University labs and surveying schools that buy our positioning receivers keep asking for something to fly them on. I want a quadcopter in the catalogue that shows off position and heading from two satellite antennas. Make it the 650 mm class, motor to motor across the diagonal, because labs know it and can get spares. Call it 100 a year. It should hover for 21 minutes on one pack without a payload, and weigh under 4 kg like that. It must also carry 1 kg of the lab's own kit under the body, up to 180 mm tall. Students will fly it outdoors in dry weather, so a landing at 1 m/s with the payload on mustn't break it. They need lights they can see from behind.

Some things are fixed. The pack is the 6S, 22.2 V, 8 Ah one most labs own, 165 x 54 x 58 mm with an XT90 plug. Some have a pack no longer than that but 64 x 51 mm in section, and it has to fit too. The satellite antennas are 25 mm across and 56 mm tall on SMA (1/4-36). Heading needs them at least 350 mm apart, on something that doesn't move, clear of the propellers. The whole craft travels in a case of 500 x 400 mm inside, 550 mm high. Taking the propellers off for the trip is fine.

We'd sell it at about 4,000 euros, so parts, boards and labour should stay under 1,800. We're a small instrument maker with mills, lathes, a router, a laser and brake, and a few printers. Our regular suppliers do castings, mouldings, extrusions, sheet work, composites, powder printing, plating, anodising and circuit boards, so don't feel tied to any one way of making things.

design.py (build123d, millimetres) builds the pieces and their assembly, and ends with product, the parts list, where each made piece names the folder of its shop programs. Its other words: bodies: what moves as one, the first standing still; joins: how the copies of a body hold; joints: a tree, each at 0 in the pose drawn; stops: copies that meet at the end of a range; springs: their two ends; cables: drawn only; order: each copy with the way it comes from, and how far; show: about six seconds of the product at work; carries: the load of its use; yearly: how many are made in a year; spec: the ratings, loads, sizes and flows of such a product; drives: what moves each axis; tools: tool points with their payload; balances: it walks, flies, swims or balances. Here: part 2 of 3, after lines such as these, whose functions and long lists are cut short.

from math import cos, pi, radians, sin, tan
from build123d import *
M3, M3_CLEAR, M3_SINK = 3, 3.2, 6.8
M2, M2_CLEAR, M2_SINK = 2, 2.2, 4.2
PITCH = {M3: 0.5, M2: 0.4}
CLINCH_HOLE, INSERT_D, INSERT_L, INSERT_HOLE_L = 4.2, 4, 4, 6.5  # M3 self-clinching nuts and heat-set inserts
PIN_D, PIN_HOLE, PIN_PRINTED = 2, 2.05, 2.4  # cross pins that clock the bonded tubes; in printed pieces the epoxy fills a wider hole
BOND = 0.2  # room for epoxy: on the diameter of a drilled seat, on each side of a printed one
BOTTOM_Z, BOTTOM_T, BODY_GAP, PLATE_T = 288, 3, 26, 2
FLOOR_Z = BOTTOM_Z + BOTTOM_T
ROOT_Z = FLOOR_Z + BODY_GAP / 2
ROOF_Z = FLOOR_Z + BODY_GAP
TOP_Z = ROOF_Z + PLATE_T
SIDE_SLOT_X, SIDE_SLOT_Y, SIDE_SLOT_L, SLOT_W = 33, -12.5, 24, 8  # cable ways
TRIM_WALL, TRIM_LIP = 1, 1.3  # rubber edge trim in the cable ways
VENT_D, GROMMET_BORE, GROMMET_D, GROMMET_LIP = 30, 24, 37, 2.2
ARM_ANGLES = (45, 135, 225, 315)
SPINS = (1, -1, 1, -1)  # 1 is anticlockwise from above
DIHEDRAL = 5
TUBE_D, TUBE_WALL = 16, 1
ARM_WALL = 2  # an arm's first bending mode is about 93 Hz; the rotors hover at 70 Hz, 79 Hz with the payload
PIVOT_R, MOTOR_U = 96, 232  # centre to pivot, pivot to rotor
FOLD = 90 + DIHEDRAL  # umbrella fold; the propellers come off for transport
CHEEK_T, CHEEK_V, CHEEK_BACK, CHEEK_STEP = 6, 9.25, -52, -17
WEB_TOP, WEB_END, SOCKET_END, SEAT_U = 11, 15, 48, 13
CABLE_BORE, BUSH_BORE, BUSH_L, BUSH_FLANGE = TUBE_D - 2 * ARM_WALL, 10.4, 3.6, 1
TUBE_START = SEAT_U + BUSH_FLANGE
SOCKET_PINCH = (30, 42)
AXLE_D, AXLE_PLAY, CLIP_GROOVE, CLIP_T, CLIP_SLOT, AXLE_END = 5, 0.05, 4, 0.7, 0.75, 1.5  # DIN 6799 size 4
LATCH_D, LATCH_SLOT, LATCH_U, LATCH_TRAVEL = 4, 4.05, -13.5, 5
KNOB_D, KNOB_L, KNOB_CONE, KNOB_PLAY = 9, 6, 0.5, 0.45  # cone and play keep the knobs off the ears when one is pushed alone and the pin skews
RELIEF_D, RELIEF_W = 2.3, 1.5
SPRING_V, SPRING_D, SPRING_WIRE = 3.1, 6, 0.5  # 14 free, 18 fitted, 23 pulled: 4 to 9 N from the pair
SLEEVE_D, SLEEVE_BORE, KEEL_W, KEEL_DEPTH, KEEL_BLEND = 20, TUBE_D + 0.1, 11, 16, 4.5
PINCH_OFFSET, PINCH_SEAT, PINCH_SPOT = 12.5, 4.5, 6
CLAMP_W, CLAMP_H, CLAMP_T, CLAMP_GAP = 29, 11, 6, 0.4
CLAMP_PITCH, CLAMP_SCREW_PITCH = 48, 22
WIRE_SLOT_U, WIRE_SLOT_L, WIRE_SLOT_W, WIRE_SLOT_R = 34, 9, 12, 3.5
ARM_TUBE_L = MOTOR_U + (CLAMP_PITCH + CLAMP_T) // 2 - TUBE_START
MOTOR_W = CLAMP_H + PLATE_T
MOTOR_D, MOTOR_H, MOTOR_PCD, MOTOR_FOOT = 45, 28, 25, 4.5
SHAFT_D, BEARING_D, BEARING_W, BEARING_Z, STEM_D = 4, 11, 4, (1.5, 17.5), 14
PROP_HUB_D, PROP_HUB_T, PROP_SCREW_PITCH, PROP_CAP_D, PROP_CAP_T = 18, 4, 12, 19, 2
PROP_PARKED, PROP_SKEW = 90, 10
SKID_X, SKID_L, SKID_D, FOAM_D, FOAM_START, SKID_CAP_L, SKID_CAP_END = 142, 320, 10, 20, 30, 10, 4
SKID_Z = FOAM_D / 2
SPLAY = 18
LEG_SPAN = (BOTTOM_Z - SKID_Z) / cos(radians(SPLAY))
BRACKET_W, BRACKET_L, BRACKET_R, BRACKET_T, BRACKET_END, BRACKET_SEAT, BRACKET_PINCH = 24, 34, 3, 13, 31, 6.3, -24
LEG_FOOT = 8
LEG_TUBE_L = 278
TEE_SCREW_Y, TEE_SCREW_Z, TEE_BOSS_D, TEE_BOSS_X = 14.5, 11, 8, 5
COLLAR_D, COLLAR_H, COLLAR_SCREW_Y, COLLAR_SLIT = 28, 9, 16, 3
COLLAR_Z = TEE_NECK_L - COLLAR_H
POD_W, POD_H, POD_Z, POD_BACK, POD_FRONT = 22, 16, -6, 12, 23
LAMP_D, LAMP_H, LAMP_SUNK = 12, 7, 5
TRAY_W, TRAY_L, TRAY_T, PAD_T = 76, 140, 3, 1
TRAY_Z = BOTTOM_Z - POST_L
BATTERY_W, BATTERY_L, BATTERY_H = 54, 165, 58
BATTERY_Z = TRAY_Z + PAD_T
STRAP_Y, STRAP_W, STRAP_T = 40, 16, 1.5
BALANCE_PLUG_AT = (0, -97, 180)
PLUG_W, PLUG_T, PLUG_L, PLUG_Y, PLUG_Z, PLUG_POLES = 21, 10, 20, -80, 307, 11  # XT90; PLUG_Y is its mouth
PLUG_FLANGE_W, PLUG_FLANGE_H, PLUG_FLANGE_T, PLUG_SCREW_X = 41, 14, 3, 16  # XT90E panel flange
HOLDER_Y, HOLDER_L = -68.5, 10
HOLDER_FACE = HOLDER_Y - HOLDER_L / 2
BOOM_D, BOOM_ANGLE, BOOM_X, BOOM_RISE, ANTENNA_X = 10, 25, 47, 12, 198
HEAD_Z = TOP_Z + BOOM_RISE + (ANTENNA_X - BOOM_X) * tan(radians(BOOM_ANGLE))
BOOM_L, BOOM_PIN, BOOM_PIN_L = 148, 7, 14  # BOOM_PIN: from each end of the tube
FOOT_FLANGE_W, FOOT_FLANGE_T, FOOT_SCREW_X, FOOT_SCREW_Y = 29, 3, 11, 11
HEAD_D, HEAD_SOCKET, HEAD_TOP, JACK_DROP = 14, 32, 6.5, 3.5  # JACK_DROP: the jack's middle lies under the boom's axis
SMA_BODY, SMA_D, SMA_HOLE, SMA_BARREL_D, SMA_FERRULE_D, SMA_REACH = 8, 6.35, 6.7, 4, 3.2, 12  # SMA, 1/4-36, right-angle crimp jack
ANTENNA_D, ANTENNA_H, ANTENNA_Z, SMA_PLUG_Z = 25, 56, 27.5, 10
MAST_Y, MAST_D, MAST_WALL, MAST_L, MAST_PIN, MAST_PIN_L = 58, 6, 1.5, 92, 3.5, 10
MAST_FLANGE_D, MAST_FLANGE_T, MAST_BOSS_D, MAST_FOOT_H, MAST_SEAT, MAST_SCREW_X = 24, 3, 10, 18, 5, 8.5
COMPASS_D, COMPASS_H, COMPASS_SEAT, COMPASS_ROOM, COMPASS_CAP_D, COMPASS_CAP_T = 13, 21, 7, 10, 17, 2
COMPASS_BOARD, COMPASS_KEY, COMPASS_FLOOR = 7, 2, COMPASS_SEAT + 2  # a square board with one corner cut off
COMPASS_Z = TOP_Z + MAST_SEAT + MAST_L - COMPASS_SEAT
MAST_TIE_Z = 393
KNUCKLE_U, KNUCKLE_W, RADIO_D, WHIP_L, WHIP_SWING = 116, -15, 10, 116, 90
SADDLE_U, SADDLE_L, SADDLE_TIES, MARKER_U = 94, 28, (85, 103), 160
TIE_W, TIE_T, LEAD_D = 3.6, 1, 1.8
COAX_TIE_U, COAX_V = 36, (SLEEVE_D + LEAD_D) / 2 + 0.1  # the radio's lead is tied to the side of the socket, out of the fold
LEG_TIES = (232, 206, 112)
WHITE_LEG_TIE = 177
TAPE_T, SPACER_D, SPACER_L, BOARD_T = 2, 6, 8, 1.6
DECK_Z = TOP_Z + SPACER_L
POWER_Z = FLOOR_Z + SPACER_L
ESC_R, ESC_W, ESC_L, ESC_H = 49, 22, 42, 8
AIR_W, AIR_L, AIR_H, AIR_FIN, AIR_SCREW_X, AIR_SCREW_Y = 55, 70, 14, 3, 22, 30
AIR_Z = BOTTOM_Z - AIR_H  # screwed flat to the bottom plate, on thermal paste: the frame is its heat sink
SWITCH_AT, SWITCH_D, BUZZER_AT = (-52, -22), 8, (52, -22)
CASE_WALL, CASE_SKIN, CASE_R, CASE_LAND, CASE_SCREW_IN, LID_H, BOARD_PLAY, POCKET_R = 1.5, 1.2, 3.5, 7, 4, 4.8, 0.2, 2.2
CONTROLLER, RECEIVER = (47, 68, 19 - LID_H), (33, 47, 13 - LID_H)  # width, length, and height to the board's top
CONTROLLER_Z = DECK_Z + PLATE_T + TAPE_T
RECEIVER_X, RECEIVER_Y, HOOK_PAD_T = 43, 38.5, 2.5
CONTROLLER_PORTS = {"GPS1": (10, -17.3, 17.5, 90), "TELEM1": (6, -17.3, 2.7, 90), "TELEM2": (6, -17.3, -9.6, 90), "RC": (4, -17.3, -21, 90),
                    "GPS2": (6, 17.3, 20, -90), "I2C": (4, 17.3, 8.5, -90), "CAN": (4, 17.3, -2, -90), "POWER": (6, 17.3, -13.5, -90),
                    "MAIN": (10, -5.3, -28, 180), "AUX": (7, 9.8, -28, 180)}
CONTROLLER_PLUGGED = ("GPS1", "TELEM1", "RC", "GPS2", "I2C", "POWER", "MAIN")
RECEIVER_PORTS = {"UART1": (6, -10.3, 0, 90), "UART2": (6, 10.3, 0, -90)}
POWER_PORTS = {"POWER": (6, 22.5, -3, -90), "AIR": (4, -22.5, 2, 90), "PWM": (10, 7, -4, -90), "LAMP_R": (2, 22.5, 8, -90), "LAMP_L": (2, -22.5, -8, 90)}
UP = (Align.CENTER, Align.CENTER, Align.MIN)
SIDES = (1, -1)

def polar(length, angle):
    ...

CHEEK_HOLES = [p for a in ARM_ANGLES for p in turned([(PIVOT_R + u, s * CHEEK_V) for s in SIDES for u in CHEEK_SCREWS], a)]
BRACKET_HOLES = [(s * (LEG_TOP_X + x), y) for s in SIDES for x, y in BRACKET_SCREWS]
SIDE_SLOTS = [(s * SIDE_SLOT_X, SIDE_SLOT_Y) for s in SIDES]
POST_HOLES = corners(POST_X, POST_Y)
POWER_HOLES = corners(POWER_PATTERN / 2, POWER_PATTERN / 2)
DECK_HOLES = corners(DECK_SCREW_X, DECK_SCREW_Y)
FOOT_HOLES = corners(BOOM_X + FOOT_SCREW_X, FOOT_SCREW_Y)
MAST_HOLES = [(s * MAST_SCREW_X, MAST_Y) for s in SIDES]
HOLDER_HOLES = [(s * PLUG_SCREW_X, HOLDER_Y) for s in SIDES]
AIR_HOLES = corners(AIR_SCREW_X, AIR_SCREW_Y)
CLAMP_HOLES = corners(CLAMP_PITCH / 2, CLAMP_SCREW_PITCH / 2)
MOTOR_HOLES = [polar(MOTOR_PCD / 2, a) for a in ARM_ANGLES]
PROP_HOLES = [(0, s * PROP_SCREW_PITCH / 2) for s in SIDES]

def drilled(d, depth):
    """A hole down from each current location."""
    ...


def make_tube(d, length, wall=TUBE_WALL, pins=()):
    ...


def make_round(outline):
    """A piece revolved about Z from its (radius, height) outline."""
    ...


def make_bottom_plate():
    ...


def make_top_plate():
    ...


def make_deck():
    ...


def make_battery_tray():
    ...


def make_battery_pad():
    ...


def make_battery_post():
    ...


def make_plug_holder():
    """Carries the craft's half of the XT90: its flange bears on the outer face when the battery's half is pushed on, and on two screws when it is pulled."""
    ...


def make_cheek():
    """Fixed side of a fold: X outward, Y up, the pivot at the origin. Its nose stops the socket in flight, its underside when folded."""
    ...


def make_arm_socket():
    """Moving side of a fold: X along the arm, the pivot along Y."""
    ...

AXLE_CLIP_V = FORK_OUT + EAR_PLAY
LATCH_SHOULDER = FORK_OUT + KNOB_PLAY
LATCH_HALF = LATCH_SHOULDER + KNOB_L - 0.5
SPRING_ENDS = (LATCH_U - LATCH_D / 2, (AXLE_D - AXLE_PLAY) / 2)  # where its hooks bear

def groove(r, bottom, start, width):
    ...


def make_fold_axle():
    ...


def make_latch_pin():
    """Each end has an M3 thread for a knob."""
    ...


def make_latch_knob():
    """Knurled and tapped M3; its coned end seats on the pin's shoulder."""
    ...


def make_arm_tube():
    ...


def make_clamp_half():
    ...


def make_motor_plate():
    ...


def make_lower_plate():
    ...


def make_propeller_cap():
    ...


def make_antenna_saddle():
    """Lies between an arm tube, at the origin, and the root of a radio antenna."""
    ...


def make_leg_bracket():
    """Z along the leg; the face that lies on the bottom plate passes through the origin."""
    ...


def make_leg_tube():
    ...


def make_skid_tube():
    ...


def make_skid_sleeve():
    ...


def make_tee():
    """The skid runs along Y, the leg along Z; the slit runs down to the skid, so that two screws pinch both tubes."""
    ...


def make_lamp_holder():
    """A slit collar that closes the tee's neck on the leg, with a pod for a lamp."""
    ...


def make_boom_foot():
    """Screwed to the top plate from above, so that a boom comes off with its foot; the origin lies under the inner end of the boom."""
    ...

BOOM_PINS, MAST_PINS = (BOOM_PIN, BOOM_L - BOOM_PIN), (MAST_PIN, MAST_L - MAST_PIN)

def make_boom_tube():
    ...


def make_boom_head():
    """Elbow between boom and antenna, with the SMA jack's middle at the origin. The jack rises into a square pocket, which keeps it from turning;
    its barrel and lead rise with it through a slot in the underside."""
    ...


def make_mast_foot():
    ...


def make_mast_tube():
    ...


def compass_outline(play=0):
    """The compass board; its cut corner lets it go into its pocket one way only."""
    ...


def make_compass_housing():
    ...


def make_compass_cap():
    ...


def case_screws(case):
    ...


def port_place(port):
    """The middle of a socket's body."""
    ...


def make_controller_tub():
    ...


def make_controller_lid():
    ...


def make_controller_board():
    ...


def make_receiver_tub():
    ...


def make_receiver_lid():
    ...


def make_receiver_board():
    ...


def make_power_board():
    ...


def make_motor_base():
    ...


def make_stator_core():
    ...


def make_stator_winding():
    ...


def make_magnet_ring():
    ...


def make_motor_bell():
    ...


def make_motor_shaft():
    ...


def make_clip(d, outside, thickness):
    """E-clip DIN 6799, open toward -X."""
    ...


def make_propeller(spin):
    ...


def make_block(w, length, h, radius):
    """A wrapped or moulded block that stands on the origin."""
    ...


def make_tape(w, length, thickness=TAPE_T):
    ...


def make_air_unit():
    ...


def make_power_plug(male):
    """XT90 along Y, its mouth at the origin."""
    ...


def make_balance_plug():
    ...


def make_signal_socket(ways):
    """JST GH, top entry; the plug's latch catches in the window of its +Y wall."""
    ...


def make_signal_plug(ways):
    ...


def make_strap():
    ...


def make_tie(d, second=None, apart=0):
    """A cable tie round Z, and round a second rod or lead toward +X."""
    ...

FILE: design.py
def make_socket_tie():
    """A cable tie round a pinch sleeve and its keel, with room for a lead on either side."""
    side = [polar(SLEEVE_D / 2, 35), Vector(COAX_V + LEAD_D / 2 + 0.3, 0), Vector(KEEL_W / 2, -KEEL_DEPTH)]
    with BuildSketch() as inside:
        Circle(SLEEVE_D / 2)
        Polygon(*[(-p.X, p.Y) for p in side], *side[::-1], align=None)
    with BuildPart() as tie:
        with BuildSketch():
            offset(inside.sketch, TIE_T, kind=Kind.INTERSECTION)
            add(inside.sketch, mode=Mode.SUBTRACT)
        extrude(amount=TIE_W / 2, both=True)
        with Locations((0, -KEEL_DEPTH - 2.2, 0)):
            Box(4.6, 3.6, 5)
    return tie.part


def make_radio_root():
    """The knuckle is at the origin, its pin along Y; the lead leaves toward -X."""
    with BuildPart() as root:
        with BuildSketch():
            Polygon((0, 0), (0, RADIO_D / 2), (-36, RADIO_D / 2), (-54, 2), (-54, 0), align=None)
        revolve(axis=Axis.X)
        Sphere(RADIO_D / 2 - 0.01)
        Box(RADIO_D + 1, 4, 2 * RADIO_D, mode=Mode.SUBTRACT)
        Cylinder(1.5, 6, rotation=(90, 0, 0))
    return root.part


def make_radio_whip():
    with BuildPart() as whip:
        with BuildSketch(Plane.XZ):
            Polygon((0, -6), (RADIO_D / 2 - 1.5, -6), (RADIO_D / 2, -10), (RADIO_D / 2 - 0.5, 1 - WHIP_L), (RADIO_D / 2 - 1.5, -WHIP_L), (0, -WHIP_L), align=None)
        revolve(axis=Axis.Z)
        with BuildSketch(Plane.XZ):
            Circle(4.5)
            Rectangle(5, 8, align=(Align.CENTER, Align.MAX))
            Circle(1.5, mode=Mode.SUBTRACT)
        extrude(amount=2, both=True)
    return whip.part


def make_sma_jack():
    with BuildPart() as jack:
        Box(SMA_BODY, SMA_BODY, SMA_BODY)
        Cylinder(SMA_D / 2, SMA_PLUG_Z + 5, align=UP)
        with Locations(Rot(0, -90, 0)):  # barrel and crimp ferrule, toward -X
            Cylinder(SMA_BARREL_D / 2, SMA_REACH / 2, align=UP)
            Cylinder(SMA_FERRULE_D / 2, SMA_REACH, align=UP)
    return jack.part


def make_sma_nut():
    with BuildPart() as nut:
        with BuildSketch():
            RegularPolygon(4, 6, major_radius=False)
            Circle(SMA_D / 2, mode=Mode.SUBTRACT)
        extrude(amount=2)
    return nut.part


def make_antenna_plug():
    return make_round([(SMA_D / 2, SMA_PLUG_Z), (4.5, SMA_PLUG_Z), (4.5, ANTENNA_Z - 4), (7, ANTENNA_Z), (0, ANTENNA_Z), (0, SMA_PLUG_Z + 5), (SMA_D / 2, SMA_PLUG_Z + 5)])


def make_antenna_cover():
    with BuildPart() as cover:
        Cylinder(ANTENNA_D / 2, ANTENNA_H, align=UP)
        fillet(cover.edges().filter_by(GeomType.CIRCLE), 1.5)
        with Locations((0, 0, ANTENNA_H - 1.2)):
            drilled(ANTENNA_D - 2.4, ANTENNA_H - 3.2)
        Cylinder(2, 2, align=UP, mode=Mode.SUBTRACT)
    return cover.part


def make_antenna_helix():
    """The 20 x 43 helix on its amplifier board"""
    return make_round([(0, 0), (2, 0), (2, 2), (10.3, 2), (10.3, 5), (11.2, 5), (11.2, 5.8), (10, 5.8), (10, 48.8), (9.6, 48.8), (9.6, 5.8), (0, 5.8)])


def make_safety_switch():
    return make_round([(0, -8), (SWITCH_D / 2, -8), (SWITCH_D / 2, 0), (5.5, 0), (5.5, 1.5), (3, 1.5), (3, 4), (0, 4)])


def make_switch_nut():
    with BuildPart() as nut:
        with BuildSketch():
            RegularPolygon(5, 6, major_radius=False)
            Circle(SWITCH_D / 2, mode=Mode.SUBTRACT)
        extrude(amount=2)
    return nut.part


def make_buzzer():
    return make_round([(0, 0), (6, 0), (6, 8), (5.5, 8.5), (1, 8.5), (1, 7), (0, 7)])


def make_lamp():
    with BuildPart() as lamp:
        Cylinder(LAMP_D / 2, LAMP_H, align=UP)
        fillet(lamp.edges().sort_by(Axis.Z)[-1], 2)
    return lamp.part


def make_compass():
    with BuildPart() as compass:
        extrude(compass_outline(), 1, dir=(0, 0, 1))
        Box(3, 3, 2, align=UP)
    return compass.part


def make_cable_bush():
    """Lines a bore that the phase wires pass; the origin is under its flange"""
    r, bore, flange = (CABLE_BORE - BOND) / 2, BUSH_BORE / 2, TUBE_D / 2 - 0.1
    return make_round([(bore, -BUSH_L), (r - 0.3, -BUSH_L), (r, 1 - BUSH_L), (r, 0), (flange, 0), (flange, BUSH_FLANGE), (bore + 0.5, BUSH_FLANGE), (bore, BUSH_FLANGE - 0.5)])


def make_latch_spring():
    r, wire = (SPRING_D - SPRING_WIRE) / 2, SPRING_WIRE / 2
    pin, axle = SPRING_ENDS[0] + r - wire, SPRING_ENDS[1] - r + wire
    with BuildPart() as spring:
        with BuildSketch(Plane.YZ.offset(pin + r - 1)):
            Circle(r + wire)
            Circle(r - wire, mode=Mode.SUBTRACT)
        extrude(amount=axle - pin - 2 * r + 1)
        for x, s in ((pin, -1), (axle, 1)):
            with BuildLine(Plane.XZ) as hook:
                Line((x - s * (r + 1), r), (x, r))
                CenterArc((x, 0), r, 90, -s * 180)
            with BuildSketch(Plane((x - s * (r + 1), 0, r), z_dir=(s, 0, 0))):
                Circle(wire - 0.01)
            sweep(path=hook.line)
    return spring.part


def make_edge_trim(plate):
    """U section, cut to length and laid round a cable way; the origin is on the plate's underside."""
    with BuildPart() as trim:
        for z, height, grow in ((-TRIM_WALL, TRIM_WALL, TRIM_LIP), (0, plate, 0), (plate, TRIM_WALL, TRIM_LIP)):
            with BuildSketch(Plane.XY.offset(z)):
                SlotOverall(SIDE_SLOT_L + 2 * grow, SLOT_W + 2 * grow, rotation=90)
                SlotOverall(SIDE_SLOT_L - 2 * TRIM_WALL, SLOT_W - 2 * TRIM_WALL, rotation=90, mode=Mode.SUBTRACT)
            extrude(amount=height)
    return trim.part


def make_wire_trim():
    """The same U section round the motor plate's slot"""
    with BuildPart() as trim:
        for z, height, grow in ((-TRIM_WALL, TRIM_WALL, TRIM_LIP), (0, PLATE_T, 0), (PLATE_T, TRIM_WALL, TRIM_LIP)):
            with BuildSketch(Plane.XY.offset(z)):
                for out, mode in ((grow, Mode.ADD), (-TRIM_WALL, Mode.SUBTRACT)):
                    RectangleRounded(WIRE_SLOT_L + 2 * out, WIRE_SLOT_W + 2 * out, WIRE_SLOT_R + out, mode=mode)
            extrude(amount=height)
    return trim.part


def make_grommet():
    bore, rim, top = GROMMET_BORE / 2, GROMMET_D / 2, PLATE_T + GROMMET_LIP
    with BuildPart() as grommet:
        with BuildSketch(Plane.XZ) as section:
            Polygon((bore, -GROMMET_LIP), (rim, -GROMMET_LIP), *groove(rim, VENT_D / 2, 0, PLATE_T), (rim, top), (bore, top), align=None)
            fillet(section.vertices().filter_by(lambda v: v.Y < -1 or v.Y > PLATE_T + 1), 0.8)
        revolve(axis=Axis.Z)
    return grommet.part


def make_skid_cap():
    with BuildPart() as cap:
        Cylinder(FOAM_D / 2, SKID_CAP_L, align=UP)
        fillet(cap.edges().sort_by(Axis.Z)[-1], 5)
        Cylinder(SKID_D / 2, SKID_CAP_L - SKID_CAP_END, align=UP, mode=Mode.SUBTRACT)
    return cap.part


# ---------------------------------------------------------------- bought: fasteners

def make_screw(kind, d, length):
    """ISO 4762 "cap", ISO 7380 "button" or ISO 10642 "sunk"."""
    head = {"cap": [(0.75 * d + 0.45, 0), (0.75 * d + 0.45, 0.9 * d), (0.65 * d + 0.45, d), (0, d)],
            "button": [(2.85, 0), (2.85, 0.25), (2.55, 0.75), (2, 1.3), (1.3, 1.65), (0, 1.65)],
            "sunk": [(3.36, 0), (0, 0)]}[kind]
    with BuildPart() as screw:
        with BuildSketch(Plane.XZ):
            Polygon((0, -length), (0.38 * d, -length), (d / 2, 0.12 * d - length), (d / 2, -1.86 if kind == "sunk" else 0), *head, align=None)
        revolve(axis=Axis.Z)
        with BuildSketch(Plane.XY.offset(head[-1][1])):
            RegularPolygon((d - 0.5 if kind == "cap" else 2) / 2, 6, major_radius=False)
        extrude(amount=-0.55 * d if kind == "cap" else -1.1, mode=Mode.SUBTRACT)
    return screw.part


def make_lock_nut():
    with BuildPart() as nut:
        with BuildSketch():
            RegularPolygon(2.75, 6, major_radius=False)
        extrude(amount=2.4)
        Cylinder(2.6, 4, align=UP)
        chamfer(nut.edges().sort_by(Axis.Z)[-1], 0.4)
        Hole(M3 / 2)
    return nut.part


def make_clinch_nut():
    return make_round([(M3 / 2, -0.9), (CLINCH_HOLE / 2, -0.9), (CLINCH_HOLE / 2, 0), (3.15, 0), (3.15, 1.5), (M3 / 2, 1.5)])


def make_insert():
    return make_round([(M3 / 2, -INSERT_L), (INSERT_D / 2, -INSERT_L), (INSERT_D / 2, 0), (M3 / 2, 0)])


def make_pin(length):
    r = PIN_D / 2
    return make_round([(0, 0), (r - 0.2, 0), (r, 0.2), (r, length - 0.2), (r - 0.2, length), (0, length)])


# ---------------------------------------------------------------- places

FLIP = Rot(180, 0, 0)
ARMS = range(4)
REAR = (2, 3)
ROOTS = [Rot(0, 0, a) * Pos(PIVOT_R, 0, ROOT_Z) for a in ARM_ANGLES]
BEAMS = [root * Rot(0, -DIHEDRAL, 0) for root in ROOTS]
MOUNTS = [beam * Pos(MOTOR_U, 0, 0) for beam in BEAMS]
MOTORS = [mount * Pos(0, 0, MOTOR_W) for mount in MOUNTS]
ROTORS = [motor * Rot(0, 0, PROP_PARKED - a) for motor, a in zip(MOTORS, ARM_ANGLES)]
KNUCKLES = [BEAMS[k] * Pos(KNUCKLE_U, 0, KNUCKLE_W) for k in REAR]
BAYS = [Rot(0, 0, a - 45) for a in ARM_ANGLES]
HALVES = [Rot(0, 0, 0), Rot(0, 0, 180)]  # right, left
LEGS = [Pos(s * SKID_X, 0, SKID_Z) * Rot(0, -s * SPLAY, 0) for s in SIDES]
BRACKETS = [half * LEGS[0] * Pos(0, 0, LEG_SPAN) for half in HALVES]
COLLARS = [leg * Pos(0, 0, COLLAR_Z) for leg in LEGS]
FEET = [half * Pos(BOOM_X, 0, TOP_Z) for half in HALVES]
BOOMS = [foot * Pos(0, 0, BOOM_RISE) * Rot(0, 90 - BOOM_ANGLE, 0) for foot in FEET]
HEADS = [half * Pos(ANTENNA_X, 0, HEAD_Z - JACK_DROP) for half in HALVES]
MAST = Pos(0, MAST_Y, TOP_Z + MAST_SEAT)
CONTROLLER_RIM = Pos(0, 0, CONTROLLER_Z + CONTROLLER[2])
RECEIVER_RIMS = [Pos(s * RECEIVER_X, RECEIVER_Y, TOP_Z + HOOK_PAD_T + RECEIVER[2]) for s in SIDES]
POWER_TOP = Pos(0, 0, POWER_Z + BOARD_T)
ALONG_X, ALONG_Y, AGAINST_Y = Rot(0, 90, 0), Rot(-90, 0, 0), Rot(90, 0, 0)

# Ports: board, place, port, and whether it carries a lead
PORTS = [("Controller board-1", CONTROLLER_RIM, port, name in CONTROLLER_PLUGGED) for name, port in CONTROLLER_PORTS.items()]
PORTS += [(f"Receiver board-{i + 1}", rim, port, name == "UART1") for i, rim in enumerate(RECEIVER_RIMS) for name, port in RECEIVER_PORTS.items()]
PORTS += [("Power board-1", POWER_TOP, port, True) for port in POWER_PORTS.values()]
WAYS = {2: "Two-way", 4: "Four-way", 6: "Six-way", 7: "Seven-way", 10: "Ten-way"}


def sockets(ways):
    return [(board, place * port_place(port), plugged) for board, place, port, plugged in PORTS if port[0] == ways]


def at_height(points, z, turn=Location()):
    return [Pos(Vector(p).X, Vector(p).Y, z) * turn for p in points]


if __name__ == "__main__":
    cheek, socket, axle, latch_pin, knob, spring = make_cheek(), make_arm_socket(), make_fold_axle(), make_latch_pin(), make_latch_knob(), make_latch_spring()
    arm_tube, clamp, motor_plate, lower_plate, propeller_cap = make_arm_tube(), make_clamp_half(), make_motor_plate(), make_lower_plate(), make_propeller_cap()
    motor_base, core, winding, magnets, bell, shaft = make_motor_base(), make_stator_core(), make_stator_winding(), make_magnet_ring(), make_motor_bell(), make_motor_shaft()
    outer_ring, inner_ring = make_tube(BEARING_D, BEARING_W, BEARING_D / 2 - 2.85), make_tube(5.6, BEARING_W, 0.8)
    shaft_clip, axle_clip = make_clip(3.2, 5.6, 0.6), make_clip(CLIP_GROOVE, 9, CLIP_T)
    anticlockwise, clockwise, bush = make_propeller(1), make_propeller(-1), make_cable_bush()
    bracket, leg_tube, skid_tube, sleeve, skid_cap = make_leg_bracket(), make_leg_tube(), make_skid_tube(), make_skid_sleeve(), make_skid_cap()
    tee, lamp_holder, lamp, post, battery_pad, strap = make_tee(), make_lamp_holder(), make_lamp(), make_battery_post(), make_battery_pad(), make_strap()
    foot, boom, head, jack, jack_nut = make_boom_foot(), make_boom_tube(), make_boom_head(), make_sma_jack(), make_sma_nut()
    antenna_plug, antenna_cover, helix = make_antenna_plug(), make_antenna_cover(), make_antenna_helix()
    saddle, radio_root, whip = make_antenna_saddle(), make_radio_root(), make_radio_whip()
    saddle_tie, arm_tie, leg_tie = make_tie(TUBE_D, RADIO_D, -KNUCKLE_W), make_tie(TUBE_D), make_tie(TUBE_D, LEAD_D + 0.2, (TUBE_D + LEAD_D) / 2 + 0.1)
    receiver_tub, receiver_board, receiver_lid = make_receiver_tub(), make_receiver_board(), make_receiver_lid()
    esc, tape, strip, spacer = make_block(ESC_W, ESC_L, ESC_H, 1.5), make_tape(20, 40), make_tape(24, 9, HOOK_PAD_T), make_tube(SPACER_D, SPACER_L, (SPACER_D - M3) / 2)
    plug, signal_socket = {ways: make_signal_plug(ways) for ways in (2, 4, 6, 10)}, {ways: make_signal_socket(ways) for ways in WAYS}
    wire_trim, socket_tie, clinch_nut, insert, boom_pin, mast_pin = make_wire_trim(), make_socket_tie(), make_clinch_nut(), make_insert(), make_pin(BOOM_PIN_L), make_pin(MAST_PIN_L)
    button = {length: make_screw("button", M3, length) for length in (5, 6, 8, 10)}
    cap = {length: make_screw("cap", M3, length) for length in (10, 16, 35)}
    sunk = {length: make_screw("sunk", M3, length) for length in (6, 8)}
    case_screw, nut = make_screw("cap", M2, 8), make_lock_nut()

    assembly = Compound(children=[
        Pos(0, 0, BOTTOM_Z) * make_bottom_plate(),  # Bottom plate-1
        Pos(0, 0, ROOF_Z) * make_top_plate(),  # Top plate-1
        *[Pos(x, y, BOTTOM_Z) * make_edge_trim(BOTTOM_T) for x, y in SIDE_SLOTS],  # Lower edge trim
        *[Pos(x, y, ROOF_Z) * make_edge_trim(PLATE_T) for x, y in SIDE_SLOTS],  # Upper edge trim
        Pos(0, 0, ROOF_Z) * make_grommet(),  # Grommet-1
        *[root * Pos(0, s * CHEEK_V, 0) * AGAINST_Y * cheek for root in ROOTS for s in SIDES],  # Cheek
        *[p * button[8] for p in at_height(CHEEK_HOLES, BOTTOM_Z, FLIP)],  # Lower cheek screw
        *[p * button[8] for p in at_height(CHEEK_HOLES, TOP_Z)],  # Upper cheek screw
        *[root * ALONG_Y * axle for root in ROOTS],  # Fold axle
        *[root * side * Pos(0, 0, AXLE_CLIP_V) * axle_clip for root in ROOTS for side in (ALONG_Y, AGAINST_Y)],  # Axle clip
        *[root * Pos(LATCH_U, 0, 0) * ALONG_Y * latch_pin for root in ROOTS],  # Latch pin
        *[root * Pos(LATCH_U, 0, 0) * side * Pos(0, 0, LATCH_SHOULDER) * knob for root in ROOTS for side in (ALONG_Y, AGAINST_Y)],  # Latch knob
        *[root * Pos(0, s * SPRING_V, 0) * spring for root in ROOTS for s in SIDES],  # Latch spring
        *[beam * socket for beam in BEAMS],  # Arm socket
        *[beam * Pos(u, PINCH_SEAT, -PINCH_OFFSET) * ALONG_Y * cap[10] for beam in BEAMS for u in SOCKET_PINCH],  # Socket screw
        *[beam * Pos(TUBE_START, 0, 0) * ALONG_X * arm_tube for beam in BEAMS],  # Arm tube
        *[beam * Pos(u, 0, 0) * ALONG_X * bush for beam in BEAMS for u in (SEAT_U, TUBE_START + ARM_TUBE_L)],  # Cable bush
        *[mount * Pos(s * CLAMP_PITCH / 2, 0, 0) * ALONG_X * Rot(0, 0, a) * clamp for mount in MOUNTS for a in (-90, 90) for s in SIDES],  # Clamp half
        *[mount * Pos(0, 0, CLAMP_H) * motor_plate for mount in MOUNTS],  # Motor plate
        *[mount * Pos(WIRE_SLOT_U, 0, CLAMP_H) * wire_trim for mount in MOUNTS],  # Wire trim
        *[mount * Pos(0, 0, -MOTOR_W) * lower_plate for mount in MOUNTS],  # Lower plate
        *[mount * p * cap[35] for mount in MOUNTS for p in at_height(CLAMP_HOLES, MOTOR_W)],  # Clamp screw
        *[mount * p * nut for mount in MOUNTS for p in at_height(CLAMP_HOLES, -MOTOR_W, FLIP)],  # Clamp nut
        *[mount * p * button[6] for mount in MOUNTS for p in at_height(MOTOR_HOLES, CLAMP_H, FLIP)],  # Motor screw
        *[motor * motor_base for motor in MOTORS],  # Motor base
        *[motor * core for motor in MOTORS],  # Stator core
        *[motor * winding for motor in MOTORS],  # Stator winding
        *[motor * Pos(0, 0, z) * outer_ring for motor in MOTORS for z in BEARING_Z],  # Bearing outer ring
        *[rotor * Pos(0, 0, z) * inner_ring for rotor in ROTORS for z in BEARING_Z],  # Bearing inner ring
        *[rotor * shaft for rotor in ROTORS],  # Motor shaft
        *[rotor * Pos(0, 0, BEARING_Z[0] - 0.6) * shaft_clip for rotor in ROTORS],  # Shaft clip
        *[rotor * bell for rotor in ROTORS],  # Motor bell
        *[rotor * magnets for rotor in ROTORS],  # Magnet ring
        *[rotor * Pos(0, 0, MOTOR_H) * anticlockwise for rotor in ROTORS[0::2]],  # Anticlockwise propeller
        *[rotor * Pos(0, 0, MOTOR_H) * clockwise for rotor in ROTORS[1::2]],  # Clockwise propeller
        *[rotor * Pos(0, 0, MOTOR_H + PROP_HUB_T) * propeller_cap for rotor in ROTORS],  # Propeller cap
        *[rotor * p * button[10] for rotor in ROTORS for p in at_height(PROP_HOLES, MOTOR_H + PROP_HUB_T + PROP_CAP_T)],  # Propeller screw
        *[BEAMS[k] * Pos(SADDLE_U, 0, 0) * saddle for k in REAR],  # Antenna saddle
        *[knuckle * radio_root for knuckle in KNUCKLES],  # Radio antenna root
        *[knuckle * Rot(0, DIHEDRAL, 0) * whip for knuckle in KNUCKLES],  # Radio antenna whip
        *[BEAMS[k] * Pos(u, 0, 0) * ALONG_X * saddle_tie for k in REAR for u in SADDLE_TIES],  # Saddle tie
        *[BEAMS[k] * Pos(MARKER_U, 0, 0) * ALONG_X * arm_tie for k in REAR],  # Arm tie
        *[BEAMS[k] * Pos(COAX_TIE_U, 0, 0) * ALONG_X * Rot(0, 0, 90) * socket_tie for k in REAR],  # Socket tie
        *[place * bracket for place in BRACKETS],  # Leg bracket
        *[p * sunk[8] for p in at_height(BRACKET_HOLES, FLOOR_Z - 0.04)],  # Bracket screw
        *[place * Pos(PINCH_SEAT, -PINCH_OFFSET, BRACKET_PINCH) * ALONG_X * cap[10] for place in BRACKETS],  # Leg screw
        *[leg * Pos(0, 0, LEG_FOOT) * leg_tube for leg in LEGS],  # Leg tube
        *[leg * tee for leg in LEGS],  # Tee
        *[leg * Pos(TEE_BOSS_X, s * TEE_SCREW_Y, TEE_SCREW_Z) * ALONG_X * cap[16] for leg in LEGS for s in SIDES],  # Tee screw
        *[leg * Pos(-TEE_BOSS_X, s * TEE_SCREW_Y, TEE_SCREW_Z) * Rot(0, -90, 0) * nut for leg in LEGS for s in SIDES],  # Tee nut
        *[leg * Pos(0, SKID_CAP_END - SKID_L / 2, 0) * ALONG_Y * skid_tube for leg in LEGS],  # Skid tube
        *[leg * side * Pos(0, 0, FOAM_START) * sleeve for leg in LEGS for side in (ALONG_Y, AGAINST_Y)],  # Skid sleeve
        *[leg * side * Pos(0, 0, SKID_L / 2 - SKID_CAP_L) * skid_cap for leg in LEGS for side in (ALONG_Y, AGAINST_Y)],  # Skid cap
        *[collar * lamp_holder for collar in COLLARS],  # Lamp holder

        *[collar * Pos(TEE_BOSS_X, COLLAR_SCREW_Y, COLLAR_H / 2) * ALONG_X * cap[16] for collar in COLLARS],  # Collar screw
        *[collar * Pos(-TEE_BOSS_X, COLLAR_SCREW_Y, COLLAR_H / 2) * Rot(0, -90, 0) * nut for collar in COLLARS],  # Collar nut
        *[collar * Pos(0, LAMP_SUNK - POD_FRONT, POD_Z) * AGAINST_Y * lamp for collar in COLLARS],  # Lamp
        *[LEGS[1] * Pos(0, 0, z) * Rot(0, 0, -90) * leg_tie for z in LEG_TIES],  # Leg tie
        LEGS[0] * Pos(0, 0, WHITE_LEG_TIE) * Rot(0, 0, -90) * leg_tie,  # White leg tie-1
        *[p * post for p in at_height(POST_HOLES, TRAY_Z)],  # Battery post
        *[p * button[8] for p in at_height(POST_HOLES, FLOOR_Z)],  # Post screw
        Pos(0, 0, TRAY_Z - TRAY_T) * make_battery_tray(),  # Battery tray-1
        *[p * button[8] for p in at_height(POST_HOLES, TRAY_Z - TRAY_T, FLIP)],  # Tray screw
        *[Pos(0, s * (STRAP_Y + 6), TRAY_Z) * battery_pad for s in SIDES],  # Battery pad
        Pos(0, 0, BATTERY_Z) * make_block(BATTERY_W, BATTERY_L, BATTERY_H, 5),  # Battery-1
        *[Pos(0, s * STRAP_Y, BATTERY_Z) * strap for s in SIDES],  # Battery strap
        Pos(BALANCE_PLUG_AT) * make_balance_plug(),  # Balance plug-1
        Pos(0, HOLDER_Y, FLOOR_Z) * make_plug_holder(),  # Plug holder-1
        *[p * insert for p in at_height(HOLDER_HOLES, FLOOR_Z, FLIP) + [Pos(x, HOLDER_FACE, PLUG_Z) * AGAINST_Y for x, _ in HOLDER_HOLES]],  # Holder insert
        *[p * button[8] for p in at_height(HOLDER_HOLES, BOTTOM_Z, FLIP)],  # Holder screw
        *[Pos(x, HOLDER_FACE - PLUG_FLANGE_T, PLUG_Z) * AGAINST_Y * button[8] for x, _ in HOLDER_HOLES],  # Plug screw
        Pos(0, PLUG_Y, PLUG_Z) * make_power_plug(True),  # Craft plug-1
        Pos(0, PLUG_Y, PLUG_Z) * make_power_plug(False),  # Battery plug-1
        *[p * spacer for p in at_height(POWER_HOLES, FLOOR_Z) + at_height(DECK_HOLES, TOP_Z)],  # Spacer
        *[p * sunk[6] for p in at_height(POWER_HOLES, BOTTOM_Z + 0.04, FLIP)],  # Spacer screw
        Pos(0, 0, POWER_Z) * make_power_board(),  # Power board-1
        *[p * button[5] for p in at_height(POWER_HOLES, POWER_Z + BOARD_T)],  # Board screw
        *[bay * Pos(ESC_R, 0, FLOOR_Z) * tape for bay in BAYS],  # Speed controller tape
        *[bay * Pos(ESC_R, 0, FLOOR_Z + TAPE_T) * esc for bay in BAYS],  # Speed controller
        Pos(0, 0, AIR_Z) * make_air_unit(),  # Air unit-1
        *[p * cap[16] for p in at_height(AIR_HOLES, AIR_Z + AIR_FIN, FLIP)],  # Air unit screw
        Pos(0, 0, DECK_Z) * make_deck(),  # Deck-1
        *[p * button[5] for p in at_height(DECK_HOLES, ROOF_Z, FLIP) + at_height(DECK_HOLES, DECK_Z + PLATE_T)],  # Deck screw
        *[Pos(0, y, DECK_Z + PLATE_T) * Rot(0, 0, 90) * tape for y in (-22, 0, 22)],  # Controller tape
        Pos(0, 0, CONTROLLER_Z) * make_controller_tub(),  # Controller tub-1
        CONTROLLER_RIM * Pos(0, 0, -BOARD_T) * make_controller_board(),  # Controller board-1
        CONTROLLER_RIM * make_controller_lid(),  # Controller lid-1
        *[CONTROLLER_RIM * p * case_screw for p in at_height(case_screws(CONTROLLER), LID_H - M2)],  # Controller screw
        *[p * strip for s in SIDES for p in (Pos(s * RECEIVER_X, RECEIVER_Y - 19, TOP_Z), Rot(0, 0, 90 - s * 45) * Pos(62, 0, TOP_Z))],  # Receiver tape
        *[rim * Pos(0, 0, -RECEIVER[2]) * receiver_tub for rim in RECEIVER_RIMS],  # Receiver tub
        *[rim * Pos(0, 0, -BOARD_T) * receiver_board for rim in RECEIVER_RIMS],  # Receiver board
        *[rim * receiver_lid for rim in RECEIVER_RIMS],  # Receiver lid
        *[rim * p * case_screw for rim in RECEIVER_RIMS for p in at_height(case_screws(RECEIVER), LID_H - M2)],  # Receiver screw
        *[p * signal_socket[2] for _, p, _ in sockets(2)],  # Two-way socket
        *[p * signal_socket[4] for _, p, _ in sockets(4)],  # Four-way socket
        *[p * signal_socket[6] for _, p, _ in sockets(6)],  # Six-way socket
        *[p * signal_socket[7] for _, p, _ in sockets(7)],  # Seven-way socket
        *[p * signal_socket[10] for _, p, _ in sockets(10)],  # Ten-way socket
        *[p * plug[2] for _, p, plugged in sockets(2) if plugged],  # Two-way plug
        *[p * plug[4] for _, p, plugged in sockets(4) if plugged],  # Four-way plug
        *[p * plug[6] for _, p, plugged in sockets(6) if plugged],  # Six-way plug
        *[p * plug[10] for _, p, plugged in sockets(10) if plugged],  # Ten-way plug
        Pos(*SWITCH_AT, TOP_Z) * make_safety_switch(),  # Safety switch-1
        Pos(*SWITCH_AT, ROOF_Z) * FLIP * make_switch_nut(),  # Switch nut-1
        Pos(*BUZZER_AT, TOP_Z) * make_buzzer(),  # Buzzer-1
        *[place * foot for place in FEET],  # Boom foot
        *[p * clinch_nut for p in at_height(FOOT_HOLES + MAST_HOLES, ROOF_Z, FLIP)],  # Foot nut
        *[p * button[8] for p in at_height(FOOT_HOLES, TOP_Z + FOOT_FLANGE_T) + at_height(MAST_HOLES, TOP_Z + MAST_FLANGE_T)],  # Foot screw
        *[place * boom for place in BOOMS],  # Boom tube
        *[place * Pos(0, -BOOM_PIN_L / 2, z) * ALONG_Y * boom_pin for place in BOOMS for z in BOOM_PINS],  # Boom pin
        *[place * head for place in HEADS],  # Boom head
        *[place * jack for place in HEADS],  # Antenna jack
        *[place * Pos(0, 0, HEAD_TOP) * jack_nut for place in HEADS],  # Jack nut
        *[place * antenna_plug for place in HEADS],  # Satellite antenna plug
        *[place * Pos(0, 0, ANTENNA_Z) * antenna_cover for place in HEADS],  # Satellite antenna cover
        *[place * Pos(0, 0, ANTENNA_Z) * helix for place in HEADS],  # Satellite antenna helix
        Pos(0, MAST_Y, TOP_Z) * make_mast_foot(),  # Mast foot-1
        MAST * make_mast_tube(),  # Mast tube-1
        *[MAST * Pos(0, -MAST_PIN_L / 2, z) * ALONG_Y * mast_pin for z in MAST_PINS],  # Mast pin
        Pos(0, MAST_Y, COMPASS_Z) * make_compass_housing(),  # Compass housing-1
        Pos(0, MAST_Y, COMPASS_Z + COMPASS_FLOOR) * make_compass(),  # Compass-1
        Pos(0, MAST_Y, COMPASS_Z + COMPASS_H) * make_compass_cap(),  # Compass cap-1
        Pos(0, MAST_Y, MAST_TIE_Z) * Rot(0, 0, 90) * make_tie(MAST_D, LEAD_D + 0.2, (MAST_D + LEAD_D) / 2 + 0.1),  # Mast tie-1
    ])

# ---------------------------------------------------------------- the product

def spot(place, x=0, y=0, z=0):
    return [round(v, 3) for v in (place * Pos(x, y, z)).position]


def way(place, x, y, z):
    return [round(v, 5) for v in ((place * Pos(x, y, z)).position - place.position).normalized()]


def copies(name, count, group=0):
    """The names of one group of so many copies."""
    return [f"{name}-{group * count + i + 1}" for i in range(count)]


def one(name, k=0):
    return f"{name}-{k + 1}"


def made(folder, material, finish, **more):
    return {"folder": folder, "material": material, "finish": finish, **more}


def bought(name, material, finish, grams, **more):
    return {"bought": name, "material": material, "finish": finish, "grams": grams, **more}


def thread(male, d, pitch, start, end):
    return {"male": male, "d": d, "pitch": pitch, "from": list(start), "to": list(end)}


LAMINATE, ALLOY, STRONG_ALLOY, STEEL = "phenolic laminate", "aluminium 6061-T6", "aluminium 7075-T6", "alloy steel 42CrMo4"
GLASS_LAMINATE = "G10 laminate"
CARBON, ANODISED, NYLON = "#1b1b1e plastic", "black anodised", "black plastic"
MOTOR = "brushless outrunner motor 4012, 320 KV, 18N24P, 25.2 V 20 A, shaft 4"
RADIO = "hinged dipole antenna 2.4 GHz with friction knuckle and MMCX lead"
HELICAL = "active four-arm helical GNSS antenna, L1 L2, 2 dBi, SMA plug"
TAPE = "double-sided adhesive foam pad 40 x 20 x 2"
TIE = "cable tie 3.6 x 140, nylon, 180 N"
SMA_PITCH = 0.706


def carbon_tube(d, wall, length):
    grams = round(1.55e-3 * pi * (d - wall) * wall * length, 1)
    return bought(f"roll-wrapped carbon tube {d} x {d - 2 * wall}, unidirectional under twill, cut to {length}", "carbon-epoxy", CARBON, grams)


PIECES = {
    "Bottom plate": made("bottom_plate", STRONG_ALLOY, ANODISED, threads=[thread(False, M3, PITCH[M3], (x, y, 0), (x, y, BOTTOM_T)) for x, y in AIR_HOLES]),  # bears the legs, as strong as carbon laminate
    "Top plate": made("top_plate", ALLOY, ANODISED),
    "Deck": made("deck", LAMINATE, CARBON),
    "Battery tray": made("battery_tray", GLASS_LAMINATE, CARBON),  # black sheet, warp along the pack; bears pack and payload in a hard landing
    "Motor plate": made("motor_plate", ALLOY, ANODISED),
    "Lower plate": made("lower_plate", LAMINATE, CARBON),
    "Boom tube": made("boom_tube", ALLOY, ANODISED),
    "Mast tube": made("mast_tube", ALLOY, ANODISED),
    "Cheek": made("cheek", ALLOY, ANODISED),
    "Arm socket": made("arm_socket", STRONG_ALLOY, ANODISED),  # the latch pin doesn't dent its ears
    "Clamp half": made("clamp_half", ALLOY, ANODISED),
    "Leg bracket": made("leg_bracket", ALLOY, ANODISED),
    "Boom foot": made("boom_foot", ALLOY, ANODISED),
    "Mast foot": made("mast_foot", ALLOY, ANODISED),
    "Battery post": made("battery_post", ALLOY, ANODISED),
    "Propeller cap": made("propeller_cap", ALLOY, ANODISED),
    "Latch knob": made("latch_knob", ALLOY, ANODISED, threads=[thread(False, M3, PITCH[M3], (0, 0, 0), (0, 0, KNOB_L))]),
    "Fold axle": made("fold_axle", STEEL, "nickel"),
    "Latch pin": made("latch_pin", STEEL, "nickel", threads=[thread(True, M3, PITCH[M3], (0, 0, s * (LATCH_SHOULDER + RELIEF_W)), (0, 0, s * LATCH_HALF)) for s in SIDES]),
    "Tee": made("tee", "PA12", NYLON),
    "Lamp holder": made("lamp_holder", "PA12", "#dcdcdc plastic"),
    "Boom head": made("boom_head", "PA12", NYLON),
    "Antenna saddle": made("antenna_saddle", "PA12", NYLON),
    "Plug holder": made("plug_holder", "PA12", NYLON),
    "Compass housing": made("compass_housing", "PA12", "#3c3c40 plastic"),
    "Compass cap": made("compass_cap", "PA12", "#3c3c40 plastic"),
    "Skid sleeve": made("skid_sleeve", "foam", "#2a2624 rubber"),
    "Battery pad": made("battery_pad", "rubber EPDM", "black rubber"),
    "Controller tub": made("controller_tub", ALLOY, "grey anodised"),
    "Controller lid": made("controller_lid", ALLOY, "grey anodised"),
    "Receiver tub": made("receiver_tub", ALLOY, ANODISED),
    "Receiver lid": made("receiver_lid", ALLOY, ANODISED),
    "Controller board": made("controller_board", "FR4", "green"),
    "Receiver board": made("receiver_board", "FR4", "green"),
    "Power board": made("power_board", "FR4", "green"),
    "Arm tube": carbon_tube(TUBE_D, ARM_WALL, ARM_TUBE_L),
    "Leg tube": carbon_tube(TUBE_D, TUBE_WALL, LEG_TUBE_L),
    "Skid tube": carbon_tube(SKID_D, TUBE_WALL, SKID_L - 2 * SKID_CAP_END),
    "Motor base": bought(MOTOR, "aluminium 7075", ANODISED, 16, threads=[thread(False, M3, 0.5, (p.X, p.Y, 0), (p.X, p.Y, MOTOR_FOOT)) for p in MOTOR_HOLES]),
    "Stator core": bought(MOTOR, "silicon steel", "steel", 52),
    "Stator winding": bought(MOTOR, "copper", "copper", 35),
    "Bearing outer ring": bought(MOTOR, "bearing steel", "steel", 1.3),
    "Bearing inner ring": bought(MOTOR, "bearing steel", "steel", 0.4),
    "Motor shaft": bought(MOTOR, "hardened steel", "steel", 3.1),
    "Shaft clip": bought(MOTOR, "spring steel", "blackened steel", 0.06),
    "Motor bell": bought(MOTOR, "aluminium 7075", ANODISED, 10.4, threads=[thread(False, M3, 0.5, (x, y, MOTOR_H), (x, y, MOTOR_H - 5)) for x, y in PROP_HOLES]),
    "Magnet ring": bought(MOTOR, "steel and NdFeB", "blackened steel", 28),
    "Anticlockwise propeller": bought("carbon propeller 15 x 5.5 CCW, bore 4, two holes at 12", "carbon-epoxy", "#38383c plastic", 20),
    "Clockwise propeller": bought("carbon propeller 15 x 5.5 CW, bore 4, two holes at 12", "carbon-epoxy", "#38383c plastic", 20),
    "Speed controller": bought("brushless speed controller 40 A, 6S, without BEC, sleeved, with leads", "circuit board", NYLON, 45),
    "Battery": bought("lithium polymer battery pack 6S 22.2 V 8000 mAh 25C, 165 x 54 x 58, with balance lead", "lithium polymer", "#333336 plastic", 1111),
    "Balance plug": bought("JST XH balance plug, 7 ways", "nylon", "white plastic", 1),
    "Craft plug": bought("XT90E-M panel plug with screw flange, male, 90 A", "nylon and brass", "#f0a81c plastic", 10),
    "Battery plug": bought("XT90-S anti-spark plug, female, 90 A", "nylon and brass", "#f0a81c plastic", 8),
    "Battery strap": bought("hook-and-loop battery strap 16 x 300", "webbing", "black fabric", 6, flexible=True),
    "Air unit": bought("radio air unit 2.4 GHz for control and telemetry, 14.8 to 25.2 V 6 W", "aluminium", ANODISED, 74),
    "Radio antenna root": bought(RADIO, "ABS", NYLON, 7),
    "Radio antenna whip": bought(RADIO, "ABS", NYLON, 8),
    "Satellite antenna plug": bought(HELICAL, "brass", "nickel", 5, threads=[thread(False, SMA_D, SMA_PITCH, (0, 0, SMA_PLUG_Z), (0, 0, SMA_PLUG_Z + 5))]),
    "Satellite antenna cover": bought(HELICAL, "ASA", NYLON, 8),
    "Satellite antenna helix": bought(HELICAL, "copper on polyimide", "copper", 6),
    "Antenna jack": bought("SMA right-angle bulkhead jack on RG178 lead with MMCX plug", "brass", "nickel", 6, threads=[thread(True, SMA_D, SMA_PITCH, (0, 0, SMA_BODY / 2), (0, 0, SMA_PLUG_Z + 5))]),
    "Jack nut": bought("SMA panel nut 1/4-36", "brass", "nickel", 0.4, threads=[thread(False, SMA_D, SMA_PITCH, (0, 0, 0), (0, 0, 2))]),
    "Compass": bought("compass module IST8310, 7 x 7, I2C, 5 V", "circuit board", "green", 0.2),
    "Safety switch": bought("lit safety push switch, M8 panel thread, 3.3 V", "nylon", "#a02020 plastic", 2, threads=[thread(True, SWITCH_D, 0.75, (0, 0, 0), (0, 0, -8))]),
    "Switch nut": bought("panel nut M8 x 0.75", "brass", "nickel", 0.6, threads=[thread(False, SWITCH_D, 0.75, (0, 0, 0), (0, 0, 2))]),
    "Buzzer": bought("piezo buzzer 12 mm, 5 V, with leads", "ABS", NYLON, 2),
    "Lamp": bought("LED lamp module 12 mm, white, 5 V 0.5 W", "PC", "white plastic", 2),
    "Latch spring": bought("extension spring 0.5 x 6 x 14, stainless, open hooks, 0.47 N/mm", "stainless steel", "stainless steel", 0.25),
    "Lower edge trim": bought("rubber edge trim, U section for 3 mm sheet", "rubber", "black rubber", 0.4, flexible=True),
    "Upper edge trim": bought("rubber edge trim, U section for 2 mm sheet", "rubber", "black rubber", 0.4, flexible=True),
    "Wire trim": bought("rubber edge trim, U section for 2 mm sheet, 36 long", "rubber", "black rubber", 0.3, flexible=True),
    "Mast pin": bought("brass dowel pin 2 x 10", "brass", "brass", 0.27),
    "Grommet": bought("rubber grommet for a 30 mm hole, 30 x 24, 2 mm panel", "rubber", "black rubber", 4.2, flexible=True),
    "Cable bush": bought("flanged nylon cable bush for a 12 mm hole", "pa66", NYLON, 0.2),
    "Skid cap": bought("rubber end cap for 10 mm tube", "rubber", "black rubber", 2.5),
    "Spacer": bought("aluminium round spacer M3 x 8, threaded, outside 6", "aluminium", ANODISED, 0.5, threads=[thread(False, M3, 0.5, (0, 0, 0), (0, 0, SPACER_L))]),
    "Receiver tape": bought("self-adhesive reclosable mushroom tape, mated pair, 24 x 9 x 2.5", "polyolefin on acrylic foam adhesive", NYLON, 0.3),
    **{name: bought(TAPE, "foam", "dark grey rubber", 0.4) for name in ("Speed controller tape", "Controller tape")},
    **{name: bought(TIE, "pa66", NYLON, 0.5, flexible=True) for name in ("Saddle tie", "Socket tie", "Leg tie")},
    **{name: bought(TIE, "pa66", "white plastic", 0.4, flexible=True) for name in ("Arm tie", "White leg tie", "Mast tie")},
    **{f"{word} socket": bought(f"JST GH top-entry socket, {ways} ways", "nylon", "white plastic", round(0.06 * ways, 2)) for ways, word in WAYS.items()},
    **{f"{WAYS[ways]} plug": bought(f"JST GH latching plug, {ways} ways", "nylon", "white plastic", round(0.04 * ways, 2)) for ways in (2, 4, 6, 10)},
    **{name: {"bought": size, "finish": "blackened steel"} for size, names in {
        "ISO7380 M3x5": ("Board screw", "Deck screw"),
        "ISO7380 M3x6": ("Motor screw",),
        "ISO7380 M3x8": ("Lower cheek screw", "Upper cheek screw", "Post screw", "Tray screw", "Foot screw", "Holder screw", "Plug screw"),
        "ISO7380 M3x10": ("Propeller screw",),
        "ISO4762 M2x8": ("Controller screw", "Receiver screw"),
        "ISO4762 M3x10": ("Socket screw", "Leg screw"),
        "ISO4762 M3x16": ("Tee screw", "Air unit screw"),
        "ISO4762 M3x35": ("Clamp screw",),
        "ISO10642 M3x6": ("Spacer screw",),
        "ISO10642 M3x8": ("Bracket screw",),
        "ISO10511 M3": ("Clamp nut", "Tee nut"),
        "DIN6799 4": ("Axle clip",)}.items() for name in names},
    "Collar screw": {"bought": "ISO4762 M3x16", "finish": "zinc steel"},
    "Collar nut": {"bought": "ISO10511 M3"},
    "Foot nut": {"bought": "CLINCH M3"},
    "Holder insert": {"bought": "INSERT M3x4"},
    "Boom pin": {"bought": "ISO2338 2x14", "finish": "stainless steel"},
}


def propeller(k):
    return one("Anticlockwise propeller" if SPINS[k] > 0 else "Clockwise propeller", k // 2)


def stator(k):
    return [one("Motor base", k), one("Stator core", k), one("Stator winding", k), *copies("Bearing outer ring", 2, k)]


def spinner(k):
    return [one("Motor bell", k), one("Magnet ring", k), one("Motor shaft", k), one("Shaft clip", k), *copies("Bearing inner ring", 2, k)]


def socket_copies(board):
    return [one(f"{word} socket", i) for ways, word in WAYS.items() for i, (on, _, _) in enumerate(sockets(ways)) if on == board]


def mated(board):
    """Each plug on a board, with its socket."""
    used = {word: [(on, i) for i, (on, _, plugged) in enumerate(sockets(ways)) if plugged] for ways, word in WAYS.items()}
    return [(one(f"{word} plug", n), one(f"{word} socket", i)) for word, pairs in used.items() for n, (on, i) in enumerate(pairs) if on == board]


ACROSS = [a % 180 - PROP_PARKED + 90 + PROP_SKEW for a in ARM_ANGLES]  # turns a propeller across its arm, askew so that folded neighbours pass over and under each other
STOWED = [{f"radio antenna {REAR.index(k) + 1}": WHIP_SWING} if k in REAR else {} for k in ARMS]
BODIES, JOINTS, STOPS, JOINS, SPRINGS, DRIVES = {"frame": ["Bottom plate-1"]}, [], [], [], [], []
for k in ARMS:
    arm, rotor, latch, fold = (f"{word} {k + 1}" for word in ("arm", "rotor", "latch", "fold"))
    BODIES[arm] = [one("Arm socket", k), one("Arm tube", k), one("Motor plate", k), one("Wire trim", k), one("Lower plate", k), *stator(k), *copies("Socket screw", 2, k), *copies("Cable bush", 2, k),
                   *(c for name in ("Clamp half", "Clamp screw", "Clamp nut", "Motor screw") for c in copies(name, 4, k))]
    BODIES[rotor] = [*spinner(k), propeller(k), one("Propeller cap", k), *copies("Propeller screw", 2, k)]
    BODIES[latch] = [one("Latch pin", k), *copies("Latch knob", 2, k)]
    JOINTS += [
        {"name": latch, "type": "slide", "on": "frame", "moves": latch, "at": spot(ROOTS[k], LATCH_U), "axis": way(ROOTS[k], -1, 0, 0), "range": [0, LATCH_TRAVEL]},
        {"name": fold, "type": "hinge", "on": "frame", "moves": arm, "at": spot(ROOTS[k]), "axis": way(ROOTS[k], 0, 1, 0), "range": [0, FOLD],
         "after": {latch: LATCH_TRAVEL, rotor: ACROSS[k], **STOWED[k]}, "holds_by": [one("Latch pin", k), one("Arm socket", k)]},
        {"name": rotor, "type": "hinge", "on": arm, "moves": rotor, "at": spot(MOTORS[k]), "axis": way(MOTORS[k], 0, 0, 1)}]
    STOPS += [{"joint": fold, "at": end, "between": [one("Arm socket", k), one("Cheek", 2 * k)]} for end in (0, FOLD)]
    STOPS += [{"joint": latch, "at": end, "between": [one("Latch pin", k), stop]} for end, stop in ((0, one("Arm socket", k)), (LATCH_TRAVEL, one("Cheek", 2 * k)))]
    SPRINGS += [{"copy": one("Latch spring", 2 * k + i), "from": [latch, spot(ROOTS[k], SPRING_ENDS[0], s * SPRING_V)], "to": ["frame", spot(ROOTS[k], SPRING_ENDS[1], s * SPRING_V)]}
                for i, s in enumerate(SIDES)]
    DRIVES.append({"joint": rotor, "by": [one("Stator core", k), one("Magnet ring", k)], "rated": 0.3, "peak": 0.4, "speed": 36000, "brake": False})
    JOINS += [[one("Arm tube", k), c, "clamp"] for c in (one("Arm socket", k), *copies("Clamp half", 4, k))]
    JOINS += [[one("Cable bush", 2 * k + 1), one("Arm tube", k), "glue"]]
    JOINS += [[one("Speed controller tape", k), c, "glue"] for c in ("Bottom plate-1", one("Speed controller", k))]
for i, k in enumerate(REAR):
    radio = f"radio antenna {i + 1}"
    BODIES[f"arm {k + 1}"] += [one("Antenna saddle", i), one("Radio antenna root", i), one("Arm tie", i), one("Socket tie", i), *copies("Saddle tie", 2, i)]
    BODIES[radio] = [one("Radio antenna whip", i)]
    JOINTS.append({"name": radio, "type": "hinge", "on": f"arm {k + 1}", "moves": radio, "at": spot(KNUCKLES[i]), "axis": way(KNUCKLES[i], 0, -1, 0),
                   "range": [0, WHIP_SWING], "holds_by": [one("Radio antenna root", i), one("Radio antenna whip", i)]})
    JOINS += [[tie, c, "tie"] for tie in copies("Saddle tie", 2, i) for c in (one("Arm tube", k), one("Radio antenna root", i))]
    JOINS += [[one("Arm tie", i), one("Arm tube", k), "tie"], [one("Socket tie", i), one("Arm socket", k), "tie"], [one("Antenna saddle", i), one("Arm tube", k), "glue"]]
for i in range(2):
    JOINS += [[one("Leg tube", i), one("Leg bracket", i), "clamp"], [one("Lamp", i), one("Lamp holder", i), "glue"]]
    JOINS += [[one("Tee", i), one(name, i), "clamp"] for name in ("Leg tube", "Skid tube", "Lamp holder")]
    JOINS += [[c, one("Skid tube", i), "glue"] for c in copies("Skid sleeve", 2, i) + copies("Skid cap", 2, i)]
    JOINS += [[one("Boom tube", i), one(name, i), "glue"] for name in ("Boom foot", "Boom head")] + [[c, one("Boom tube", i), "glue"] for c in copies("Boom pin", 2, i)]
    JOINS += [[c, other, "glue"] for c in copies("Receiver tape", 2, i) for other in ("Top plate-1", one("Receiver tub", i))]
    JOINS += [[one("Battery pad", i), "Battery tray-1", "glue"]] + [[one("Battery strap", i), c, "tie"] for c in ("Battery-1", "Battery tray-1")]
JOINS += [[c, other, "glue"] for c in copies("Controller tape", 3) for other in ("Deck-1", "Controller tub-1")]
for board in ("Controller board-1", "Receiver board-1", "Receiver board-2", "Power board-1"):
    JOINS += [[c, board, "solder"] for c in socket_copies(board)] + [[*pair, "snap"] for pair in mated(board)]
JOINS += [[c, "Top plate-1", "press"] for c in copies("Foot nut", 6)] + [[c, "Plug holder-1", "press"] for c in copies("Holder insert", 4)]
JOINS += [[c, "Mast tube-1", "glue"] for c in copies("Mast pin", 2)]
JOINS += [[c, "Leg tube-2", "tie"] for c in copies("Leg tie", len(LEG_TIES))]
JOINS += [["White leg tie-1", "Leg tube-1", "tie"], ["Mast tie-1", "Mast tube-1", "tie"],
          ["Mast tube-1", "Mast foot-1", "glue"], ["Mast tube-1", "Compass housing-1", "glue"], ["Compass-1", "Compass housing-1", "glue"], ["Compass cap-1", "Compass housing-1", "glue"],
          ["Buzzer-1", "Top plate-1", "glue"]]
JOINS += [["Battery plug-1", "Craft plug-1", "press"]]  # the grip of its sprung contacts, which a hand parts


# ---------------------------------------------------------------- order of assembly

WORLD = Location()


def put(names, place=WORLD, x=0, y=0, z=1, travel=40):
    return {"put": [names] if isinstance(names, str) else names, "from": way(place, x, y, z), "travel": travel}


def first(*names):
    return {"put": list(names)}


def tied(names):
    return {"put": names, "in_place": "tied"}


def group(name, *steps):
    return {"group": name, "steps": list(steps)}


def fold_steps(k):
    root, (clip, other_clip), (knob, other_knob) = ROOTS[k], copies("Axle clip", 2, k), copies("Latch knob", 2, k)
    return [group(f"fold {k + 1}", first(one("Arm socket", k)), put(copies("Cheek", 2, k), root, -1, 0, 0), *[put(c, root, travel=20) for c in copies("Latch spring", 2, k)],
                  put(one("Fold axle", k), root, 0, 1, 0, 45),
                  put([clip, other_clip], root, 1, 0, 0, 6), put(one("Latch pin", k), root, 0, 1, 0, 50), put(knob, root, 0, 1, 0, 10), put(other_knob, root, 0, -1, 0, 10)),
            put(f"@fold {k + 1}"), put(copies("Lower cheek screw", 4, k), z=-1, travel=15)]


def arm_steps(k):
    beam, halves, bushes = BEAMS[k], copies("Clamp half", 4, k), copies("Cable bush", 2, k)
    steps = [group(f"plate {k + 1}", first(one("Motor plate", k)), put(one("Wire trim", k), beam)),
             group(f"drive {k + 1}", first(*stator(k), *spinner(k)), put(f"@plate {k + 1}", beam, z=-1), put(copies("Motor screw", 4, k), beam, z=-1)),
             group(f"arm {k + 1}", first(one("Lower plate", k)), put(halves[:2], beam), put(one("Arm tube", k), beam), put(halves[2:], beam), put(f"@drive {k + 1}", beam),
                   put(copies("Clamp screw", 4, k), beam, travel=60), put(copies("Clamp nut", 4, k), beam, z=-1), put(bushes[1], beam, 1, 0, 0, 20)),
             put(bushes[0], beam, 1, 0, 0, 50), put(f"@arm {k + 1}", beam, 1, 0, 0, 50), put(copies("Socket screw", 2, k), beam, 0, 1, 0, 20)]
    if k in REAR:
        i = REAR.index(k)
        steps += [put(one("Antenna saddle", i), beam, z=-1), put([one("Radio antenna root", i), one("Radio antenna whip", i)], beam, z=-1), tied([*copies("Saddle tie", 2, i), one("Arm tie", i), one("Socket tie", i)])]
    return steps


def leg_steps(i):
    leg, sleeves, caps = LEGS[i], copies("Skid sleeve", 2, i), copies("Skid cap", 2, i)
    return [group(f"lamp {i + 1}", first(one("Lamp holder", i)), put(one("Lamp", i), leg, 0, -1, 0)),
            group(f"leg {i + 1}", first(one("Tee", i)), put(one("Skid tube", i), leg, 0, 1, 0, 200), put(f"@lamp {i + 1}", leg), put(one("Leg tube", i), leg),
                  put(copies("Tee screw", 2, i), leg, 1, 0, 0), put(copies("Tee nut", 2, i), leg, -1, 0, 0),
                  put(one("Collar screw", i), leg, 1, 0, 0), put(one("Collar nut", i), leg, -1, 0, 0),
                  *[put(c, leg, 0, s, 0, 150) for pair in (sleeves, caps) for c, s in zip(pair, SIDES)]),
            put(f"@leg {i + 1}", leg, z=-1), put(one("Leg screw", i), BRACKETS[i], 1, 0, 0, 20)]


def case_steps(name, i):
    board = one(f"{name} board", i)
    return [group(f"{name} board {i + 1}", first(board), put(socket_copies(board))),
            group(f"{name} {i + 1}", first(one(f"{name} tub", i)), put(f"@{name} board {i + 1}"), put(one(f"{name} lid", i)), put(copies(f"{name} screw", 4, i))),
            put(f"@{name} {i + 1}"), put([plug for plug, _ in mated(board)])]
